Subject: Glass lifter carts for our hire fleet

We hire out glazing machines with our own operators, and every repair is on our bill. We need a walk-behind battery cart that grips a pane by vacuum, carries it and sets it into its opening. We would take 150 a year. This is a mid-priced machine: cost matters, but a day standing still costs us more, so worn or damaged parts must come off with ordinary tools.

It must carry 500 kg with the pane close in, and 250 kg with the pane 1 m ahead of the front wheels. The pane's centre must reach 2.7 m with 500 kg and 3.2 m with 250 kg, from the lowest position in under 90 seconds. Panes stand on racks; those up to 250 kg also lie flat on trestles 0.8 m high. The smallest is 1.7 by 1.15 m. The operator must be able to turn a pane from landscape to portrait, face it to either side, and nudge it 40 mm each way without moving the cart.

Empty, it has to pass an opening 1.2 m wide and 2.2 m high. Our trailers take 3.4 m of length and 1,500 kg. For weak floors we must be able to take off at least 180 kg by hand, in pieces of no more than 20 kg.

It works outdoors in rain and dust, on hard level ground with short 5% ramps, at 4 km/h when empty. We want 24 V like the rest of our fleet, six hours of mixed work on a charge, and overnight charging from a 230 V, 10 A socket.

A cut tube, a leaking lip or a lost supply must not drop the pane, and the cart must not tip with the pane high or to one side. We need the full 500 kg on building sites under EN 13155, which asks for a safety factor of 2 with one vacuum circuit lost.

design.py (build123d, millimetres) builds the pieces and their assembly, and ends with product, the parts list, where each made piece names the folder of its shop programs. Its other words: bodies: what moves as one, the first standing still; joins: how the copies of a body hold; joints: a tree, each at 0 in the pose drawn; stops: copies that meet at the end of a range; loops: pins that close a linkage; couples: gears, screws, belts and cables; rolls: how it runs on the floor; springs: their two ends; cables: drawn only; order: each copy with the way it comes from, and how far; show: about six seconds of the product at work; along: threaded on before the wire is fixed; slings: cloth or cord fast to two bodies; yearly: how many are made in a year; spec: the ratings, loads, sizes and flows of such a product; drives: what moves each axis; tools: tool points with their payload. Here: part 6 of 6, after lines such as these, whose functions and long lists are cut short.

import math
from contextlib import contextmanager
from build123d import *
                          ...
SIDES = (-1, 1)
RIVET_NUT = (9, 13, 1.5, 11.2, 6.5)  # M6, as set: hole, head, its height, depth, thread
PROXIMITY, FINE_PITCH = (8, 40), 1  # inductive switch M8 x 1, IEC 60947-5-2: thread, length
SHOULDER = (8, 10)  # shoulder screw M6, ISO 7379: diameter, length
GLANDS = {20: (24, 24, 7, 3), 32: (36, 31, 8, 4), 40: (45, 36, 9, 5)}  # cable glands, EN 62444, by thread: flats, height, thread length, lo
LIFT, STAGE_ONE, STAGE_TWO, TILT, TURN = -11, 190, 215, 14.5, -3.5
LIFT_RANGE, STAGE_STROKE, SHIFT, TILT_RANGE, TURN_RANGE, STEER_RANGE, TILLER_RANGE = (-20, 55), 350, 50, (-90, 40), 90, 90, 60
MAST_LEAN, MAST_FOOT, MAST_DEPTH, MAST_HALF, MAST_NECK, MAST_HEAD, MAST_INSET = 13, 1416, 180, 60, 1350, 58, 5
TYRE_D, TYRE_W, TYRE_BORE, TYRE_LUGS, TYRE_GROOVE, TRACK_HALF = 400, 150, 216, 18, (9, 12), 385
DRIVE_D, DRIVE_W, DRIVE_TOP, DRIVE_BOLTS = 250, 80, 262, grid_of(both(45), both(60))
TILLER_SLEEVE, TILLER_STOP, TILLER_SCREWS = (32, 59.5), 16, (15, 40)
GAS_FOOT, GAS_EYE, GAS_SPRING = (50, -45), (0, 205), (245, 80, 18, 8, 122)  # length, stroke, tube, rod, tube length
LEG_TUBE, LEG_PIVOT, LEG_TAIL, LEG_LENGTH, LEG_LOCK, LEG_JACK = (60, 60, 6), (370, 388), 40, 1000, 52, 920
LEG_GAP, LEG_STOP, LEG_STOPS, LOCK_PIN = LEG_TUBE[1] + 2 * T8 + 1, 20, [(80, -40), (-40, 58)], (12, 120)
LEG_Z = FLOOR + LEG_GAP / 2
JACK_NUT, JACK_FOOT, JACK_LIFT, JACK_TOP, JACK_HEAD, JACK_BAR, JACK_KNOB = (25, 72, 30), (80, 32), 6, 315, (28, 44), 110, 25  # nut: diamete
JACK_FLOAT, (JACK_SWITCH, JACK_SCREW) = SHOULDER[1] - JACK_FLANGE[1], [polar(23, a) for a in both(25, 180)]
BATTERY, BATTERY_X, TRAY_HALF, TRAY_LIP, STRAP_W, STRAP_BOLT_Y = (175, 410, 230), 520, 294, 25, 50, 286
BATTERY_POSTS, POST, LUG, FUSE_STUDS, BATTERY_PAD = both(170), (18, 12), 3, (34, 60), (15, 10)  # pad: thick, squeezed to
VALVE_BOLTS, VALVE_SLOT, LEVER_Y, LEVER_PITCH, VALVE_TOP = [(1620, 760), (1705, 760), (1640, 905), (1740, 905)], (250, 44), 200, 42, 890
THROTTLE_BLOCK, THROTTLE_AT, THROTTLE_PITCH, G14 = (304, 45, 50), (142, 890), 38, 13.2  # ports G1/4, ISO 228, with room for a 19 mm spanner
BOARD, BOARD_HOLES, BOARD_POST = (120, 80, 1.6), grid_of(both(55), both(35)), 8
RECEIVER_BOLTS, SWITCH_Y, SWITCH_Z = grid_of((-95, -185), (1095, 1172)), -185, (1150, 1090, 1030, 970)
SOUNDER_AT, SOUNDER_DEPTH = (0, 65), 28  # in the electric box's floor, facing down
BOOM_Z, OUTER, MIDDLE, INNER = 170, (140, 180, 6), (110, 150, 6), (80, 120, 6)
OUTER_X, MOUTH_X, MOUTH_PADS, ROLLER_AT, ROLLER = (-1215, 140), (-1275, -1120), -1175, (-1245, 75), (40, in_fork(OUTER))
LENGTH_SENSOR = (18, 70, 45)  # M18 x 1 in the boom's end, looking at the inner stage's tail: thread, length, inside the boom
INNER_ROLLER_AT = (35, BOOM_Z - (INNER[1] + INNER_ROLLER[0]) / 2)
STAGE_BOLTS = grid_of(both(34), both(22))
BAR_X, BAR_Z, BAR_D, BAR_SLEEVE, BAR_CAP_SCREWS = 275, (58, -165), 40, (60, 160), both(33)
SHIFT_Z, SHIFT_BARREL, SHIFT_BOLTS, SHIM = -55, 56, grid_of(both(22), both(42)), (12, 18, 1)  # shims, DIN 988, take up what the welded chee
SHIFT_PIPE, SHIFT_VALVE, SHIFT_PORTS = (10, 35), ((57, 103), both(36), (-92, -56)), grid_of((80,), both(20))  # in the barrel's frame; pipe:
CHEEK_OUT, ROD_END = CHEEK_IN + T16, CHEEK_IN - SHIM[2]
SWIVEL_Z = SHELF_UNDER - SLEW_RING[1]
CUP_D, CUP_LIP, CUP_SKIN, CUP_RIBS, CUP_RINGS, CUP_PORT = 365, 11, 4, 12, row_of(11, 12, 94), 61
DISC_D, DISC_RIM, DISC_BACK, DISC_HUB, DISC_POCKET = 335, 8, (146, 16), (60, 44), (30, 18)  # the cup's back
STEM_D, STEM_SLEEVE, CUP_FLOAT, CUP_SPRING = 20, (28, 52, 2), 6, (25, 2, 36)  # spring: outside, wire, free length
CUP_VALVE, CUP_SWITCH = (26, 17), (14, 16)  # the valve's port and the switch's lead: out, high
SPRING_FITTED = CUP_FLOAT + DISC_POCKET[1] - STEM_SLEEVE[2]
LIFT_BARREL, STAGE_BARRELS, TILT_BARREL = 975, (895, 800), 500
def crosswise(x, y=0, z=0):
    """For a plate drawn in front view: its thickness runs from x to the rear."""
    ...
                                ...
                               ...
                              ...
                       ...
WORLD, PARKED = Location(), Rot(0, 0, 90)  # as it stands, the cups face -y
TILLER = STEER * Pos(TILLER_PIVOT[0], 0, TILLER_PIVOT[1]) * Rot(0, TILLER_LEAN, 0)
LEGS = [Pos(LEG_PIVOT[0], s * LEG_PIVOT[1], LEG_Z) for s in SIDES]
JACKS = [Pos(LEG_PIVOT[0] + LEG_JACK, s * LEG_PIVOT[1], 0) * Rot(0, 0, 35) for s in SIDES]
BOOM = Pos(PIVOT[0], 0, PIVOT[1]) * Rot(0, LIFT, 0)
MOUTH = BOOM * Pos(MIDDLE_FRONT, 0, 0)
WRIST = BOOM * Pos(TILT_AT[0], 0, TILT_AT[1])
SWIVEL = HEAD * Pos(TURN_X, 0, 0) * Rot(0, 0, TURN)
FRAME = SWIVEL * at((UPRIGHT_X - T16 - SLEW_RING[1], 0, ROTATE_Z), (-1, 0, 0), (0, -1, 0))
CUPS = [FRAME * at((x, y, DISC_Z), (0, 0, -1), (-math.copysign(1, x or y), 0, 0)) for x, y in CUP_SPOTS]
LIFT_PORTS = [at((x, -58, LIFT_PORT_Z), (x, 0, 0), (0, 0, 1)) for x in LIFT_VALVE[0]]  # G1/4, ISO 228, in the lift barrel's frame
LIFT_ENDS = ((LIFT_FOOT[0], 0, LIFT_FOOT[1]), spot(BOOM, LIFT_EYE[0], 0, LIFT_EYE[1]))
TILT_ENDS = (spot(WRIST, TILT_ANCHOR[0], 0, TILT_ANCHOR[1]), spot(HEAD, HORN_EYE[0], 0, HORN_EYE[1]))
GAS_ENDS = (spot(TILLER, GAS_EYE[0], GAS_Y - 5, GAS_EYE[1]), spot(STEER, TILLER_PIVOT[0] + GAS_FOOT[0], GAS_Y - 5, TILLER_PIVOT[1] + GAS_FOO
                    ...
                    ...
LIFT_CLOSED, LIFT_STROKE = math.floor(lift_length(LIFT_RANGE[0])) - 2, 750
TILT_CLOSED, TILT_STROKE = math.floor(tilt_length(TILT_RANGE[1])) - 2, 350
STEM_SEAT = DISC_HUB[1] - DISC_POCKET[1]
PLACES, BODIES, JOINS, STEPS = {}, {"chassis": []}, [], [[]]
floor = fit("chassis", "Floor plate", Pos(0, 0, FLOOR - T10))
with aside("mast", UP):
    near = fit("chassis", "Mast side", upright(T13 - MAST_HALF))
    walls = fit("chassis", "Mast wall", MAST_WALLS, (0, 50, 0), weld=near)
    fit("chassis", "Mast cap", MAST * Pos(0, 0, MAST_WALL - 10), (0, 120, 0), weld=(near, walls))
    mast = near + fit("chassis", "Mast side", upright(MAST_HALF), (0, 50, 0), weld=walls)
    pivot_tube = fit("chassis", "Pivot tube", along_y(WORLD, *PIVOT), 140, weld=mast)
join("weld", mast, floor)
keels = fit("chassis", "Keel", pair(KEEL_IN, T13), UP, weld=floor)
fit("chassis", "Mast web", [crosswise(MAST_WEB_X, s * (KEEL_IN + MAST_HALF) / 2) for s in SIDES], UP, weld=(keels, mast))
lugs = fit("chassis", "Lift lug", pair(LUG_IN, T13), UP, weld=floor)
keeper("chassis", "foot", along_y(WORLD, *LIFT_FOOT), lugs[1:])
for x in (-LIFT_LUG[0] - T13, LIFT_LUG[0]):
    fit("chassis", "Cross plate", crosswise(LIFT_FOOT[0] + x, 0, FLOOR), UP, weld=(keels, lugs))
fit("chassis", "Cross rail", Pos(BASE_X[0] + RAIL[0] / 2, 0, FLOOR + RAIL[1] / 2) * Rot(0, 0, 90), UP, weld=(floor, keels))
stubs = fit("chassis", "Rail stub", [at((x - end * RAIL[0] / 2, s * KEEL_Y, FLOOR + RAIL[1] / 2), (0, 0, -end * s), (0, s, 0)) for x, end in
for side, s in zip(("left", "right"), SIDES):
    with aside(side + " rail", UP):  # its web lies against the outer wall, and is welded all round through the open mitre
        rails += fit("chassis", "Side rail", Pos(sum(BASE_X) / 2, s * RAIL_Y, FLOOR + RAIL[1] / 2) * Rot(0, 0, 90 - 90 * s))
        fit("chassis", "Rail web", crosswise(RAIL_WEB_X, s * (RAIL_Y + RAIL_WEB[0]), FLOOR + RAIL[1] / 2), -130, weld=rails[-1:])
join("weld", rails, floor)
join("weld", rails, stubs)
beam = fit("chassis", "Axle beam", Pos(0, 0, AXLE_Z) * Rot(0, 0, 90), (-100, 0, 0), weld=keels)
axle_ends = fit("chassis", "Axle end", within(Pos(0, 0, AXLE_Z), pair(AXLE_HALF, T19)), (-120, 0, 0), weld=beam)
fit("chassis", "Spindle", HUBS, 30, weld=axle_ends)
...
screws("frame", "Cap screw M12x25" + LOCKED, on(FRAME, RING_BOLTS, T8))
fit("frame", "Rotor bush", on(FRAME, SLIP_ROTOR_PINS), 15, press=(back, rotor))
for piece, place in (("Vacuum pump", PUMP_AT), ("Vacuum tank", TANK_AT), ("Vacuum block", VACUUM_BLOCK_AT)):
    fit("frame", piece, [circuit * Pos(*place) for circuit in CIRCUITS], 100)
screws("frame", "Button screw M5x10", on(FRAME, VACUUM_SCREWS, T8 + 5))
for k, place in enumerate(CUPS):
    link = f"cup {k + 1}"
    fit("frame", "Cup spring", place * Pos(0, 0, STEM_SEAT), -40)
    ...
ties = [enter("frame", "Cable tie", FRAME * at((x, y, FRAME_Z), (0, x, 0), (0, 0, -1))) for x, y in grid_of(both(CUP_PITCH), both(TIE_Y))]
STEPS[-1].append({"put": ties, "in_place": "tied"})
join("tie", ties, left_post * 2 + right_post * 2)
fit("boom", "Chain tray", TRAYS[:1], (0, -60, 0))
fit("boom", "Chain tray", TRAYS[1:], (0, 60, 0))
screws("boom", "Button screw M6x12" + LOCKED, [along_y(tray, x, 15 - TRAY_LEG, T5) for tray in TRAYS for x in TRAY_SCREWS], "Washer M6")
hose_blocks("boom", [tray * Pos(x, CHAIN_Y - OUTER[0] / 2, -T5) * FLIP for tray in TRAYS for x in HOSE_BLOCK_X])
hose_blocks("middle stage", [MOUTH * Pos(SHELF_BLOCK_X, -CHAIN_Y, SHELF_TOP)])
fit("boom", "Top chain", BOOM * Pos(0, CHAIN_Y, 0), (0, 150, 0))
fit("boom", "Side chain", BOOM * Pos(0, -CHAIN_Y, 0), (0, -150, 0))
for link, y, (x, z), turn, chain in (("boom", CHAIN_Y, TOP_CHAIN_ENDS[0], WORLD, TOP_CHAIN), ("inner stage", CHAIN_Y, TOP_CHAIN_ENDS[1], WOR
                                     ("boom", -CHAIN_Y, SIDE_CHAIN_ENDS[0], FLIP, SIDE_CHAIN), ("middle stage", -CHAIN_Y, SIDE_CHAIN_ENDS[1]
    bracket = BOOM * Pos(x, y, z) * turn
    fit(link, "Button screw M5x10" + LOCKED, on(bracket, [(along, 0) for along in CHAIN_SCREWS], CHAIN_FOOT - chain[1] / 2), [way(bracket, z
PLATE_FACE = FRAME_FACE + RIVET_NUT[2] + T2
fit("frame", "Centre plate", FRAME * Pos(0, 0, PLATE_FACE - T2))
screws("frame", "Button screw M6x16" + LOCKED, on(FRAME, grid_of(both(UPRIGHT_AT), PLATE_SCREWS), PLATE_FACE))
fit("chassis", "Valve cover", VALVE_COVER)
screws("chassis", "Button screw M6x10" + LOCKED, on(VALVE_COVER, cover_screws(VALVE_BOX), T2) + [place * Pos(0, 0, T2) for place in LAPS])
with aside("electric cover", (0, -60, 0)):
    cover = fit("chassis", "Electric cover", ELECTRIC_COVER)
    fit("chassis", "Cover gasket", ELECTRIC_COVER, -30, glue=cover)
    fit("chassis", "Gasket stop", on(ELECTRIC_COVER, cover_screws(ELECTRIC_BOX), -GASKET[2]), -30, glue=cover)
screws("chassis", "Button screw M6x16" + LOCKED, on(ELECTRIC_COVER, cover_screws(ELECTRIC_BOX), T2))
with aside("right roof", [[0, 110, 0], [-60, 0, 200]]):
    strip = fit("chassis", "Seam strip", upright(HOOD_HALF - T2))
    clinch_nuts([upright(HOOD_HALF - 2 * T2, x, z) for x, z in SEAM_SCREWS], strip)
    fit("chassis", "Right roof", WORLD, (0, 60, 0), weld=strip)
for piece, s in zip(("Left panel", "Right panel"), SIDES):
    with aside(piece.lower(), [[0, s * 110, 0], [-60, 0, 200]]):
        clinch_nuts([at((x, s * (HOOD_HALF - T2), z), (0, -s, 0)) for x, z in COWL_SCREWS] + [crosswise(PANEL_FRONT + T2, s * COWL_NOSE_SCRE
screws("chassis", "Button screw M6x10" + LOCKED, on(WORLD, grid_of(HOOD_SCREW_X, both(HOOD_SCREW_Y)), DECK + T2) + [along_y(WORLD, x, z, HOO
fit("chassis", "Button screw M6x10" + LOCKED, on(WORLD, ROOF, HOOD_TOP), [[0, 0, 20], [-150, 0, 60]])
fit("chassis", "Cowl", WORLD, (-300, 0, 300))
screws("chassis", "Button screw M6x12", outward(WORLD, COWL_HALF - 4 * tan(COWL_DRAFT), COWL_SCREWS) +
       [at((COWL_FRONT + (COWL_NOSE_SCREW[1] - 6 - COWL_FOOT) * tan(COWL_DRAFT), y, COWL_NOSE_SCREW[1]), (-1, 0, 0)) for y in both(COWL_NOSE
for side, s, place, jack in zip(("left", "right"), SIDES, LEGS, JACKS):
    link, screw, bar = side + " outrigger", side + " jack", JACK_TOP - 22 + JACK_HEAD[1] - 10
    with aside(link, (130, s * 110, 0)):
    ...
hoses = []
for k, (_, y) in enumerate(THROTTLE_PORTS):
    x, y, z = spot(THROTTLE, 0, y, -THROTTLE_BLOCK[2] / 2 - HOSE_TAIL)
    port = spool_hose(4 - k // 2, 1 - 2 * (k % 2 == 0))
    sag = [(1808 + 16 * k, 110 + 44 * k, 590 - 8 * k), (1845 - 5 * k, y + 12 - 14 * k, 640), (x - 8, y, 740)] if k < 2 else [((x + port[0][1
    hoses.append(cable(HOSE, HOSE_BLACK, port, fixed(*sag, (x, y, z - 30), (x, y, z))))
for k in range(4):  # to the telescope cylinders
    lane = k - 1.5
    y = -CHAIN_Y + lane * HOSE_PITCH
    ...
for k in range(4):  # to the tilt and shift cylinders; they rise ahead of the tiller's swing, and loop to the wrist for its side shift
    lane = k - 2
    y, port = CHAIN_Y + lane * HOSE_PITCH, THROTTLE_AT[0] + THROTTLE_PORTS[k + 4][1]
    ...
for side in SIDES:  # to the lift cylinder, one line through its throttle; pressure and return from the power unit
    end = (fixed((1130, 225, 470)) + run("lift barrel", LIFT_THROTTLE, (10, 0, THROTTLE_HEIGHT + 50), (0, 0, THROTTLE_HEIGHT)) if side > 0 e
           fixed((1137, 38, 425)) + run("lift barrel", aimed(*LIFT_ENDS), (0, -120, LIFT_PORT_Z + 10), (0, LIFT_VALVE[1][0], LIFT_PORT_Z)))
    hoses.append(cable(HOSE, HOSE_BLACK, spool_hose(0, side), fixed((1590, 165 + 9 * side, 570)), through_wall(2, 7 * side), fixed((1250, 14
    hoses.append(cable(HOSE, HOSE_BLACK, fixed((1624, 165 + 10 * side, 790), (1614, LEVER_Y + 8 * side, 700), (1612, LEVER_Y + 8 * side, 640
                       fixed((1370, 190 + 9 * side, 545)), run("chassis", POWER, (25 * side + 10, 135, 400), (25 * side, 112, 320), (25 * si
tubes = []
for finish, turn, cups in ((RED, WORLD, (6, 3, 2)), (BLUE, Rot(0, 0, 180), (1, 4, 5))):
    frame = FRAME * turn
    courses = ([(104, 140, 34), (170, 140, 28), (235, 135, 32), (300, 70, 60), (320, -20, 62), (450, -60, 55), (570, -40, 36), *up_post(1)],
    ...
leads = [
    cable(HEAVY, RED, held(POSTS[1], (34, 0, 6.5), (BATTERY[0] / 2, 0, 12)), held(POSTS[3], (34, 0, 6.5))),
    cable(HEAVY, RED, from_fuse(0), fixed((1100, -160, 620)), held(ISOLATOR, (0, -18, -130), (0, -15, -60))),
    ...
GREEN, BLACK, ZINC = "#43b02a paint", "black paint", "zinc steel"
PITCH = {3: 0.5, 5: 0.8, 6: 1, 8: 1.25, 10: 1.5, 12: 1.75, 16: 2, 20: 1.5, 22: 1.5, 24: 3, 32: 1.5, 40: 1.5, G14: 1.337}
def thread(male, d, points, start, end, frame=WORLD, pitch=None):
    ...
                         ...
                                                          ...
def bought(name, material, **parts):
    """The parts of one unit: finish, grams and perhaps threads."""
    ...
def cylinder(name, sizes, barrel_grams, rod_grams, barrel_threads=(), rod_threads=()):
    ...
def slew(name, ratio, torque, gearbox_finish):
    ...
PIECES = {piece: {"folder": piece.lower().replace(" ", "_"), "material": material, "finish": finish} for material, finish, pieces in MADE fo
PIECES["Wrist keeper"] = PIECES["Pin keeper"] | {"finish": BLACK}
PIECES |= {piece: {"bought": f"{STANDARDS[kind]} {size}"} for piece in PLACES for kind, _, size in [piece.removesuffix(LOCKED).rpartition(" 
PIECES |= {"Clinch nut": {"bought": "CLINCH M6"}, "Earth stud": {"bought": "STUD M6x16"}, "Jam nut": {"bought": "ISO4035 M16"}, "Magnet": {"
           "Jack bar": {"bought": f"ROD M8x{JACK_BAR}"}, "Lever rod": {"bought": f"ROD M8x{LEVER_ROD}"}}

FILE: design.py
for entry in (
    bought("taper roller bearing 30208, 40 x 80 x 19.75", "bearing steel 100Cr6", Bearing_cup_30208=("ground steel", 139), Bearing_cone_30208=("ground steel", 281)),
    bought("taper roller bearing 30207, 35 x 72 x 18.25", "bearing steel 100Cr6", Bearing_cup_30207=("ground steel", 106), Bearing_cone_30207=("ground steel", 214)),
    bought("rotary shaft seal 50 x 80 x 8, type A, nbr", "rubber NBR on a steel ring", Shaft_seal=("black rubber", 34)),
    bought("wrapped composite bush 40 x 44 x 40", "steel with bronze and PTFE lining", Bush_40x40=("tin-plated steel", 79)),
    bought("wrapped composite bush 30 x 34 x 30", "steel with bronze and PTFE lining", Bush_30x30=("tin-plated steel", 45)),
    bought("wrapped composite bush 20 x 23 x 25", "steel with bronze and PTFE lining", Bush_20x25=("tin-plated steel", 19)),
    bought("thrust washer 40 x 65 x 1.5", "phosphor bronze", Thrust_washer=("bronze", 27)),
    bought("large or penny washer ISO7093 M12, 37 x 3, zinc steel", "steel", Large_washer_M12=(ZINC, 22)),
    bought("large or penny washer ISO7093 M16, 50 x 3, zinc steel", "steel", Large_washer_M16=(ZINC, 41)),
    bought("shim ring DIN988 12 x 18 x 1", "steel", Shim=("steel", 1)),
    bought("shim ring DIN988 8 x 14 x 1", "steel", Bar_shim=("steel", 0.8)),
    bought("pack of shim rings 20 x 28, leaves of 0.2, 0.5 and 1", "stainless steel", Shim_pack_20=("steel", 4.7)),
    bought("pack of shim rings 25 x 35, leaves of 0.2, 0.5 and 1", "stainless steel", Shim_pack_25=("steel", 7.3)),
    bought("pack of shim rings 30 x 42, leaves of 0.2, 0.5 and 1", "stainless steel", Shim_pack_30=("steel", 10.5)),
    bought("pack of pin shims 40 x 65, leaves of 0.2, 0.5 and 1", "stainless steel", Shim_pack_40=("steel", 32)),
    bought("steel rivet nut M6 with a flat head, as set in a 3 mm wall", "steel", Rivet_nut=(ZINC, 4.3, tapped(6, RIVET_NUT[4] - RIVET_NUT[3], -RIVET_NUT[3]))),
    bought("bare ring tongue M6 for 1.5 mm2, crimped", "copper", Earth_tag=("tin-plated copper", 1)),
    bought("tubular cable lug M8, 50 mm2", "copper", Battery_lug=("tin-plated copper", 26)),
    bought("battery terminal fuse holder M8, with fuses 250 A and 30 A, 58 V", "copper and PA6", Terminal_fuse=("red plastic", 130)),
    bought("double-deck terminal block on a foot, 16 ways, 4 mm2, 32 A", "PA6", Terminal_block=("grey plastic", 120)),
    bought("DC motor controller 24 V, 2 x 30 A, IP65, with ramps, current limit, two brake outputs, two encoder inputs, inclinometer and CAN", "aluminium", Head_controller=("black paint", 420)),
    bought("inclinometer 24 V, two axes, 4 to 20 mA, IP67", "aluminium", Angle_sensor=("black plastic", 70)),
    bought("laser distance sensor M18 x 1, 0.2 to 2 m, class 1, 24 V, 4 to 20 mA, IP67", "stainless steel", Length_sensor=("steel", 60, thread(True, 18, [(0, 0)], 0, LENGTH_SENSOR[1] - 10, pitch=FINE_PITCH))),
    bought("sensor locknut M18 x 1", "brass", Sensor_nut=("nickel", 8, thread(False, 18, [(0, 0)], 0, 4, pitch=FINE_PITCH))),
    bought("miniature vacuum switch G1/4, closes at 0.7 bar of vacuum, 24 V, IP65", "brass", Cup_switch=("nickel", 30, male(G14, 0, -11))),
    bought("pressure transmitter G1/4, 250 bar, 24 V, 4 to 20 mA", "stainless steel", Pressure_sensor=("steel", 90, male(G14, 0, -11))),
    bought("inductive proximity switch M8 x 1, flush, 3 mm, 24 V, IP67", "stainless steel", Proximity_switch=("steel", 15, thread(True, 8, [(0, 0)], 0, PROXIMITY[1] - 6, pitch=FINE_PITCH))),
    bought("sensor locknut M8 x 1", "brass", Switch_nut=("nickel", 3, thread(False, 8, [(0, 0)], 0, 4, pitch=FINE_PITCH))),
    bought("pressed steel grease cap for a 72 mm hub bore", "steel", Hub_cap=(ZINC, 75)),
    bought("rubber bush 5 x 10 x 8", "rubber EPDM", Rotor_bush=("black rubber", 0.6)),
    bought("nickel-plated cable gland M20 x 1.5 for a 12 mm cable, IP68", "brass", Cable_gland=("nickel", 47, male(20, 0, -7))),
    bought("nickel-plated cable gland M20 x 1.5, insert for 2 x 4 mm, IP68", "brass", Twin_gland=("nickel", 47, male(20, 0, -GLANDS[20][2]))),
    bought("nickel-plated cable gland M32 x 1.5, insert for 3 x 8 and 5 mm, IP68", "brass", Motor_gland=("nickel", 125, male(32, 0, -GLANDS[32][2]))),
    bought("nickel-plated cable gland M40 x 1.5, insert for 13, 8 and 3 x 4 mm, IP68", "brass", Sensor_gland=("nickel", 215, male(40, 0, -GLANDS[40][2]))),
    bought("nickel-plated cable gland M40 x 1.5, insert for 2 x 13, 8, 2 x 5 and 2 x 4 mm, IP68", "brass", Supply_gland=("nickel", 215, male(40, 0, -GLANDS[40][2]))),
    *[bought(f"gland locknut M{d} x 1.5", "brass", **{f"Gland nut M{d}": ("nickel", grams, tapped(d, 0, GLANDS[d][3]))}) for d, grams in zip(GLANDS, (4, 11, 19))],
    bought("slit rubber cable bung for a 26 mm bore, holes 3 x 8 and 5 mm", "rubber EPDM", Lead_bung=("black rubber", 25)),
    bought("nylon P-clip 8 mm, M5", "PA6", Lead_clip=("black plastic", 1)),
    bought("cable tie 4.8 x 250, nylon, 220 N", "PA6", Cable_tie=("black plastic", 1.4)),
    bought("rubber lever boot for an 8 mm rod and a 36 mm hole in 3 mm sheet", "rubber NBR", Lever_boot=("black rubber", 5)),
    bought("self-adhesive closed-cell EPDM sponge strip 15 x 6, 1300 long", "foam", Cover_gasket=("black rubber", 16)),
    bought("spacer sleeve 6.4 x 11 x 4, steel", "steel", Gasket_stop=(ZINC, 2)),
    bought("rubber edge trim for 3 mm sheet, 570 long", "rubber EPDM", Edge_trim=("black rubber", 14)),
    bought("parallel key DIN6885 A 8 x 7 x 40, steel C45", "steel C45", Key=("steel", 17)),
    bought("shoulder screw 8 x 10, M6, ISO 7379, 12.9", "alloy steel", Shoulder_screw=("blackened steel", 11, male(6, 0, -11))),
    bought("ring-pull detent pin 12 x 120 with a sprung ball, zinc-plated", "steel", Lock_pin=(ZINC, 131)),
    bought("spacer sleeve 8.4 x 16 x 10, steel", "steel", Spacer=(ZINC, 11)),
    bought("spacer sleeve 8.4 x 16 x 30, steel", "steel", Long_spacer=(ZINC, 34)),
    bought("brass board pillar M3, 8 high, with a 6 mm stud", "brass", Standoff=("brass", 2, male(3, 0, -6) + tapped(3, BOARD_POST, 2))),
    bought("rubber grommet for a 40 mm hole, 40 x 32, 3 mm panel", "rubber", Grommet=("black rubber", 7)),
    bought("tube end plug or cap, plug for tube 60 x 60 x 6", "LDPE", Tube_plug_60=("black plastic", 24)),
    bought("tube end plug for tube 60 x 60 x 6, with a 10 mm hole", "LDPE", Lead_plug_60=("black plastic", 24)),
    bought("tube end plug or cap, plug for tube 40 x 40 x 3", "LDPE", Tube_plug_40=("black plastic", 10)),
    bought("ball knob 25 mm, M8", "bakelite", Ball_knob=("#ee6a20 plastic", 10, tapped(8, 0, 14.5))),
    bought("tapered lever knob 20 x 55, M8", "bakelite", Lever_knob=("black plastic", 15, tapped(8, 0, 18))),
    bought("levelling foot M16 x 280, base 80, 800 kg", "steel", Jack_foot=(ZINC, 750, male(16, JACK_FOOT[1], JACK_TOP - JACK_LIFT))),
    bought("gas spring with eyes 8/18, stroke 80, length 245, 500 N", "steel", Gas_spring_tube=(BLACK, 90), Gas_spring_rod=("chrome", 55)),
    bought("solid rubber wheel 400 x 150 on an 8 inch steel rim, 5 holes on 140, 1400 kg", "rubber on steel", Tyre=("black rubber", 14000), Rim=(BLACK, 6700)),
    bought("drive wheel unit 250 x 80, 110 N m at the wheel: brushless motor 24 V 1200 W 3000 rpm, gearbox 32:1, Hall encoder, spring brake 8 N m", "cast iron and polyurethane",
           Drive_case=(BLACK, 24000, tapped(12, DRIVE_TOP - DRIVE_D / 2, DRIVE_TOP - DRIVE_D / 2 - 22, DRIVE_BOLTS)), Gear_cover=("aluminium", 160), Drive_wheel=("dark grey rubber", 9000)),
    bought("tiller head 24 V with speed wheels, belly switch, horn and lift buttons", "PA6-GF30", Tiller_head=("black plastic", 1700, tapped(8, 27, 7, [(0, -back) for back in TILLER_SCREWS], crosswise(0))),
           Speed_wheel=("aluminium", 60), Belly_button=("#ee6a30 plastic", 70)),
    cylinder("Lift", "70/35 x 750, eyes bored 34 for bushes", 14500, 9800, [entry for port in LIFT_PORTS for entry in tapped(G14, 0, -14, frame=port)]),
    cylinder("Tilt", "70/35 x 350, eyes bored 34 for bushes", 9000, 5800),
    cylinder("First stage", "50/25 x 350, eye ends for 25 mm pins", 8500, 4400),
    cylinder("Second stage", "50/25 x 350, front flange, rod eye for a 25 mm pin", 7500, 3700, tapped(10, STAGE_BARRELS[1], STAGE_BARRELS[1] - 16, STAGE_BOLTS)),
    cylinder("Shift", "40/25 x 100, through rod, flange, two G1/4 ports", 3400, 1100, tapped(G14, SHIFT_VALVE[2][0], SHIFT_VALVE[2][0] + 14, SHIFT_PORTS), tapped(12, ROD_END, ROD_END - 25) + tapped(12, -ROD_END, 25 - ROD_END)),
    slew("Turn", 80, 1930, BLACK),
    slew("Rotation", 40, 970, "aluminium"),
    bought("flanged slip ring, 8 ways, 24 V 10 A, with driving pins", "aluminium", Slip_ring_stator=("black plastic", 210), Slip_ring_rotor=("aluminium", 90)),
    bought("sealed lead-acid battery 12 V 120 Ah, M8 terminals", "lead and ABS", Battery=("dark grey plastic", 35000, tapped(8, BATTERY[2] + POST[1], BATTERY[2] + POST[1] - 16, [(0, y) for y in BATTERY_POSTS]))),
    bought("hydraulic power unit 24 V 2000 W, 5 l/min, 180 bar, 6 l tank, with starter solenoid, filter and relief valve", "steel", Power_unit=(BLACK, 21000)),
    bought("battery charger 230 V to 24 V 18 A, sealed, IP65, with drive-inhibit contact", "aluminium", Charger=("aluminium", 3200)),
    bought("five-spool 4/3 proportional valve bank, 24 V solenoids, lever sockets, spool switches and unloading valve, spools for 6 l/min", "cast iron", Valve_bank=("blackened steel", 16000, tapped(8, VALVE_TOP, VALVE_TOP - 14, [(x, y - MAST_HALF) for x, y in LEVERS]))),
    bought("in-line two-way throttle valve G1/4, 350 bar", "steel", Throttle_valve=(ZINC, 230, male(G14, 0, -11))),
    bought("hydraulic hose tail G1/4, crimped", "steel", Hose_tail=(ZINC, 60, male(G14, 0, -11))),
    bought("elbow shut-off valve G1/4, 8 mm push-in", "brass", Cup_valve=("nickel", 55, male(G14, 0, -11))),
    bought("brushless traction controller 24 V 200 A with brake and contactor outputs, tiller switch and charger inhibit inputs and CAN", "aluminium and PA6", Traction_controller=("black plastic", 1300)),
    bought("contactor 24 V 200 A", "steel and PA6", Main_contactor=("dark grey plastic", 560)),
    bought("fuse block 32 V with a minus bar and fuses 200 A, 30 A, 10 A, 5 A and 2 x 5 A", "PA6", Fuse_block=("black plastic", 220)),
    bought("machine controller 24 V with radio receiver, 16 outputs (10 proportional), 16 inputs and CAN", "ABS", Receiver=("black plastic", 450, tapped(5, 0, 10, RECEIVER_BOLTS, crosswise(0)))),
    bought("hand radio transmitter: stop button, 14 two-step keys, suck and two-key release", "PA6", Transmitter=("black plastic", 330)),
    bought("low dome aerial 433 MHz on a 22 mm stud, IP67", "ABS", Aerial=("black plastic", 50, male(22, 0, -18))),
    bought("panel sounder 22 mm, 24 V 30 mA, 95 dB, IP65", "PA6", Sounder=("black plastic", 25, male(22, 0, -SOUNDER_DEPTH))),
    bought("battery isolator switch 22 mm, 48 V 300 A", "PA6", Isolator=("red plastic", 210, male(22, 0, 16))),
    bought("rotary switch 22 mm, two poles, 24 V 10 A, latching", "PA6", Vacuum_switch=("black plastic", 45, male(22, 0, -45))),
    bought("emergency stop button 22 mm, 40 mm head, twist release, 2 NC", "PA6", Stop_button=("red plastic", 60, male(22, 0, -47))),
    bought("ignition key switch 22 mm, 24 V 10 A", "PA6", Key_switch=("chrome", 60, male(22, 0, -45))),
    bought("panel charge gauge 22 mm, 24 V", "ABS", Charge_gauge=("black plastic", 30, male(22, 0, -35))),
    bought("circular mains inlet 22 mm, 3 poles, 250 V 10 A, with cap", "PA6", Charge_inlet=("black plastic", 30, male(22, 0, -25))),
    bought("panel nut M22 x 1.5", "PA6", Panel_nut=("black plastic", 2, tapped(22, 0, 6))),
    bought("oil-free two-stage diaphragm vacuum pump 24 V 40 W, 20 l/min, 95%", "aluminium", Vacuum_pump=("aluminium", 950)),
    bought("vacuum reserve tank 0.75 l", "aluminium", Vacuum_tank=("aluminium", 420)),
    bought("vacuum control block 24 V, CAN: filter, check valve, latching suck and release valve, three self-closing outlets, sensor, three switch inputs, and buzzer with a back-up cell", "aluminium", Vacuum_block=("aluminium", 450)),
    bought("vacuum gauge 40 mm, 0 to -1 bar with red and green fields, on a foot, 6 mm push-in", "stainless steel", Vacuum_gauge=("steel", 90)),
    bought("drag chain 35 x 75, R75, with end brackets", "PA6-GF30", Top_chain=("black plastic", 3400)),
    bought("drag chain 25 x 60, R75, with end brackets", "PA6-GF30", Side_chain=("black plastic", 1600)),
):
    PIECES |= entry
PIECES["Cable tie"]["flexible"] = True


def hinge(name, parent, moves, frame, axis, span=None, **more):
    return {"name": name, "type": "hinge", "on": parent, "moves": moves, "at": spot(PARKED * frame), "axis": way(PARKED * frame, *axis), **({"range": span} if span else {}), **more}


def slide(name, parent, moves, frame, axis, span, **more): return {**hinge(name, parent, moves, frame, axis, span, **more), "type": "slide"}
def beyond(span, pose): return [end - pose for end in span]
def stop(joint, value, *between): return {"joint": joint, "at": value, "between": between}
def loop(point, *between): return {"between": between, "at": parked(point), "axis": parked(Y)}


def drive(joint, fixed_part, moving_part, rated, peak, speed):
    return {"joint": joint, "by": [fixed_part, moving_part], "rated": rated, "peak": peak, "speed": speed, "brake": True}


X, Y, Z = (1, 0, 0), (0, 1, 0), (0, 0, 1)
LIFT_OUT, TILT_OUT, GAS_IN = lift_length(LIFT) - LIFT_CLOSED, tilt_length(TILT) - TILT_CLOSED, GAS_SPRING[0] - math.dist(*GAS_ENDS)
# A jack's range ends on a level floor; over lower ground it runs on 100 further, until its jam nut meets the outrigger
JACK_TURNS = [360 / PITCH[16] * travel for travel in (-JACK_LIFT, LEG_Z - LEG_TUBE[1] / 2 - SHOULDER[1] - JACK_LIFT - JACK_FOOT[1])]
JOINTS = [
    *[hinge(side + " wheel", "chassis", side + " wheel", Pos(0, s * TRACK_HALF, TYRE_D / 2), Y) for side, s in zip(("left", "right"), SIDES)],
    hinge("steering", "chassis", "steering", COLUMN, Z, both(STEER_RANGE), holds_by="hand"),
    hinge("travel", "steering", "drive wheel", DRIVE, Y),
    hinge("tiller", "steering", "tiller", TILLER, Y, [0, TILLER_RANGE], holds_by=["Gas spring tube-1", "Gas spring rod-1"]),
    hinge("gas spring eye", "tiller", "gas tube", Pos(GAS_ENDS[0]), Y, [-90, 30]),
    slide("gas spring", "gas tube", "gas rod", aimed(*GAS_ENDS), Z, [GAS_IN - GAS_SPRING[1], GAS_IN]),
    hinge("lift", "chassis", "boom", BOOM, Y, beyond(LIFT_RANGE, LIFT)),
    hinge("lift cylinder foot", "chassis", "lift barrel", Pos(LIFT_ENDS[0]), Y, [-6, 6]),
    slide("lift cylinder", "lift barrel", "lift rod", aimed(*LIFT_ENDS), Z, beyond((0, LIFT_STROKE), LIFT_OUT)),
    hinge("roller", "boom", "roller", BOOM * Pos(ROLLER_AT[0], 0, ROLLER_AT[1]), Y),
    slide("first stage", "boom", "middle stage", MOUTH * Pos(0, 0, BOOM_Z), (-1, 0, 0), beyond((0, STAGE_STROKE), STAGE_ONE)),
    hinge("inner roller", "middle stage", "inner roller", MOUTH * Pos(INNER_ROLLER_AT[0], 0, INNER_ROLLER_AT[1]), Y),
    slide("second stage", "middle stage", "inner stage", INNER_MOUTH, (-1, 0, 0), beyond((0, STAGE_STROKE), STAGE_TWO)),
    slide("side shift", "inner stage", "wrist", WRIST * Pos(BAR_X, 0, SHIFT_Z), Y, both(SHIFT)),
    hinge("tilt", "wrist", "knuckle", WRIST, Y, beyond(TILT_RANGE, TILT)),
    hinge("tilt cylinder foot", "wrist", "tilt barrel", Pos(TILT_ENDS[0]), Y, [-15, 5]),
    slide("tilt cylinder", "tilt barrel", "tilt rod", aimed(*TILT_ENDS), Z, beyond((0, TILT_STROKE), TILT_OUT)),
    # With the head tilted down the swivel nears the cheeks. The head controller knows the turn from its absolute encoder, and the tilt from its inclinometer
    # less the boom's: it narrows the turn as the tilt grows, and stops the pump before the tilt closes the gap.
    # With the boom low the frame nears cowl, hood, axle and tyres: from lift, length, tilt, turn and rotation the machine controller stops any move that brings it within 80 of them
    hinge("side turn", "knuckle", "swivel", SWIVEL * Pos(0, 0, SWIVEL_Z), Z, beyond(both(TURN_RANGE), TURN)),
    hinge("rotation", "swivel", "frame", FRAME, Z),
    *[slide(f"cup {k + 1}", "frame", f"cup {k + 1}", place, Z, [0, CUP_FLOAT]) for k, place in enumerate(CUPS)],
]
STOPS = [*[stop("steering", end, "Steering peg-1", "Tail deck-1") for end in both(STEER_RANGE)], *[stop("tiller", end, "Tiller arm-1", "Tiller stop-1") for end in (0, TILLER_RANGE)],
         *[stop(f"cup {k}", CUP_FLOAT, f"Cup disc-{k}", carrier) for k, carrier in enumerate(carriers, 1)]]
for k, (side, s) in enumerate(zip(("left", "right"), SIDES), 1):
    JOINTS += [slide(side + " lock pin", "chassis", side + " lock pin", PLACES["Lock pin"][k - 1], Z, [0, LOCK_PIN[1]], loose=True),
               hinge(side + " outrigger", "chassis", side + " outrigger", LEGS[k - 1], (0, 0, s), [0, 90], holds_by=[f"Lock pin-{k}", f"Outrigger-{k}"]),
               slide(side + " jack nut", side + " outrigger", side + " jack nut", JACKS[k - 1] * Pos(0, 0, LEG_Z), Z, [0, JACK_FLOAT], holds_by="load"),
               {**hinge(side + " jack", side + " jack nut", side + " jack", JACKS[k - 1] * Pos(0, 0, LEG_Z), Z, JACK_TURNS), "type": "screw", "pitch": PITCH[16]}]
    STOPS += [stop(side + " outrigger", end, f"Outrigger-{k}", f"Leg stop-{k + 2 * (end > 0)}") for end in (0, 90)]
    STOPS += [stop(side + " jack nut", 0, f"Jack nut-{k}", f"Shoulder screw-{k + 2}"), stop(side + " jack nut", JACK_FLOAT, f"Jack nut-{k}", f"Outrigger-{k}")]

product = {
    "name": "Glass vacuum lifter cart",
    "yearly": 150,
    "pieces": PIECES,
    "bodies": BODIES,
    "joins": JOINS,
    "joints": JOINTS,
    "stops": STOPS,
    "loops": [loop(LIFT_ENDS[1], "lift rod", "boom"), loop(TILT_ENDS[1], "tilt rod", "knuckle"), loop(GAS_ENDS[1], "gas rod", "steering")],
    "couples": [{"follows": "roller", "drive": "first stage", "between": ["Roller-1", "Middle boom-1"], "friction": True},
                {"follows": "inner roller", "drive": "second stage", "between": ["Inner roller-1", "Inner boom-1"], "friction": True}],

    "rolls": {"along": parked((-1, 0, 0)), "wheels": [["left wheel", "Tyre-1"], ["right wheel", "Tyre-2"], ["travel", "Drive wheel-1"]], "driven_by": "travel"},
    "springs": [{"copy": f"Cup spring-{k}", "from": [f"cup {k}", spot(PARKED * place, z=STEM_SEAT)], "to": ["frame", spot(PARKED * place, z=STEM_SEAT + SPRING_FITTED)]} for k, place in enumerate(CUPS, 1)],
    "slings": [["Top chain-1", "boom", "inner stage"], ["Side chain-1", "boom", "middle stage"]],
    # Cylinders are rated at 160 bar and peak at the relief valve's 180 bar, on the least lever (lift 376, tilt 80) and the side of the piston that works.
    # The pump's 5 l/min give the speeds of one at a time. Their "brake" is the load-holding valve
    "drives": [drive("travel", "Drive case-1", "Drive wheel-1", 110, 300, 560),
               drive("lift", "Lift barrel-1", "Lift rod-1", 23100, 26000, 2.2),
               drive("first stage", "First stage barrel-1", "First stage rod-1", 23500, 26500, 40),
               drive("second stage", "Second stage barrel-1", "Second stage rod-1", 23500, 26500, 40),
               drive("side shift", "Shift barrel-1", "Shift rod-1", 12200, 13700, 15),
               drive("tilt", "Tilt barrel-1", "Tilt rod-1", 3680, 4150, 8),
               drive("side turn", "Turn motor-1", "Turn ring-1", 1930, 3500, 3),
               drive("rotation", "Rotation motor-1", "Rotation ring-1", 970, 2200, 6)],
    # The pane hangs on all six cups, 58 ahead of this point. The load chart allows 500 kg with the boom in and 250 kg with it out.
    # The controller keeps it: from pressure, angle and length sensor it works out the load, and stops the pump for any move outward at 1.1 times the chart's for that reach.
    # An outrigger counts as set when its lock pin is down in the outer hole and its foot stands. Unless both are, lift and side turn each end at 30 degrees: the pump stops, and the head controller ends the turn.
    # Travel is cut while either is past 30 degrees or a foot stands, and held to 0.3 m/s with a pane on. Lifting stops on a cross slope over 2 degrees, and, once the cups suck, with less than 0.75 bar at a block.
    # A switch on each cup tells whether that cup holds: the chart is cut to 83 kg for each that does, and the buzzer sounds when one lets go
    "tools": [{"on": "Centre plate-1", "at": spot(PARKED * FRAME, z=PLATE_FACE), "payload_kg": 500}],
    # 24 V from two 12 V 120 Ah batteries, charged at 18 A from the 230 V inlet. On the plus post, 30 A guard the charger's lead and 250 A the 50 mm2 lead through the isolator to the fuse block, which feeds:
    #   200 A, through the main contactor (coil: 5 A fuse, key switch, stop button, controller output), in 50 mm2: the power unit (110 A) and the traction controller (drive motor 65 A, 177 A at its peak,
    #     in three 16 mm2 leads; Hall sensors and brake in a fourth; tiller head, tiller switch and charge gauge on the signal plug). It is held to 65 A while the pump runs, and brakes when the tiller switch opens.
    #     The charger's inhibit contact opens with mains on: the controller then leaves the contactor out and the brake on;
    #   30 A, behind the contactor: the head controller, which ramps one slewing motor at a time (12 A, limited to 27 A, in 2.5 mm2), lifts its brake and reads its encoder;
    #   10 A, behind the contactor: the relay board (pump starter 2 A, unloading valve 1.2 A, the head's enable line, the supply of the valves' solenoids) and, through its 5 A fuse, the receiver. That works the
    #     relays, the ten solenoids (1.2 A each) and, at the tiller's horn button, the sounder, reads the spool switches, pressure, angle and length sensor and the four outrigger switches, and has transmitter, tiller buttons, head and vacuum blocks by radio and CAN;
    #   2 x 5 A, ahead of the contactor, so that the stop button leaves the vacuum on, and through the vacuum switch: each its own control block with three cup switches, and pump (2 A), on its own ways of the slip ring.
    #     A block that loses its supply with a pane on keeps its valve as it is, and sounds from its own cell.
    # One cable of 2 x 4, 4 x 0.5 and 3 x 0.25 mm2 runs from the terminal block to the head controller, and loses 1.6 V at 27 A.
    # Oil runs from the power unit through the valve bank and one throttle for each cylinder to its holding valve, and back to the tank.
    "cables": hoses + tubes + leads,
    # Weldments are coated before bushes, nuts and grommets go in, and hoses and cables are laid before their clamps and the covers
    "order": STEPS[0],
    "show": [{"move": {"travel": -180, "lift": 10, "tilt": -10}, "seconds": 1.2},
             {"move": {"first stage": -150, "second stage": -150, "lift": 30, "tilt": -33}, "seconds": 1.2},
             {"move": {"rotation": 90, "side turn": 20, "steering": 30, "tiller": 25}, "seconds": 1.2},
             {"move": {"lift": 41, "tilt": -44, "side turn": 3.5, "first stage": 150, "second stage": 130, "side shift": 45, "steering": 0, "tiller": 0}, "seconds": 1.5},
             {"move": {"travel": 0, "lift": 0, "tilt": 0, "rotation": 0, "side turn": 0, "first stage": 0, "second stage": 0, "side shift": 0}, "seconds": 1.5}],
    "spec": {"grams": 1370000, "volts": 24, "watts": 3600, "run_hours": 6,
             "flows": [{"of": "air", "bar": 0.8, "in": spot(PARKED * CUPS[0], CUP_PORT, 0, -1), "out": spot(PARKED * CUPS[0], CUP_PORT + CUP_VALVE[0] - 2, 0, DISC_BACK[1] + CUP_VALVE[1]), "bore": 4}]},
}
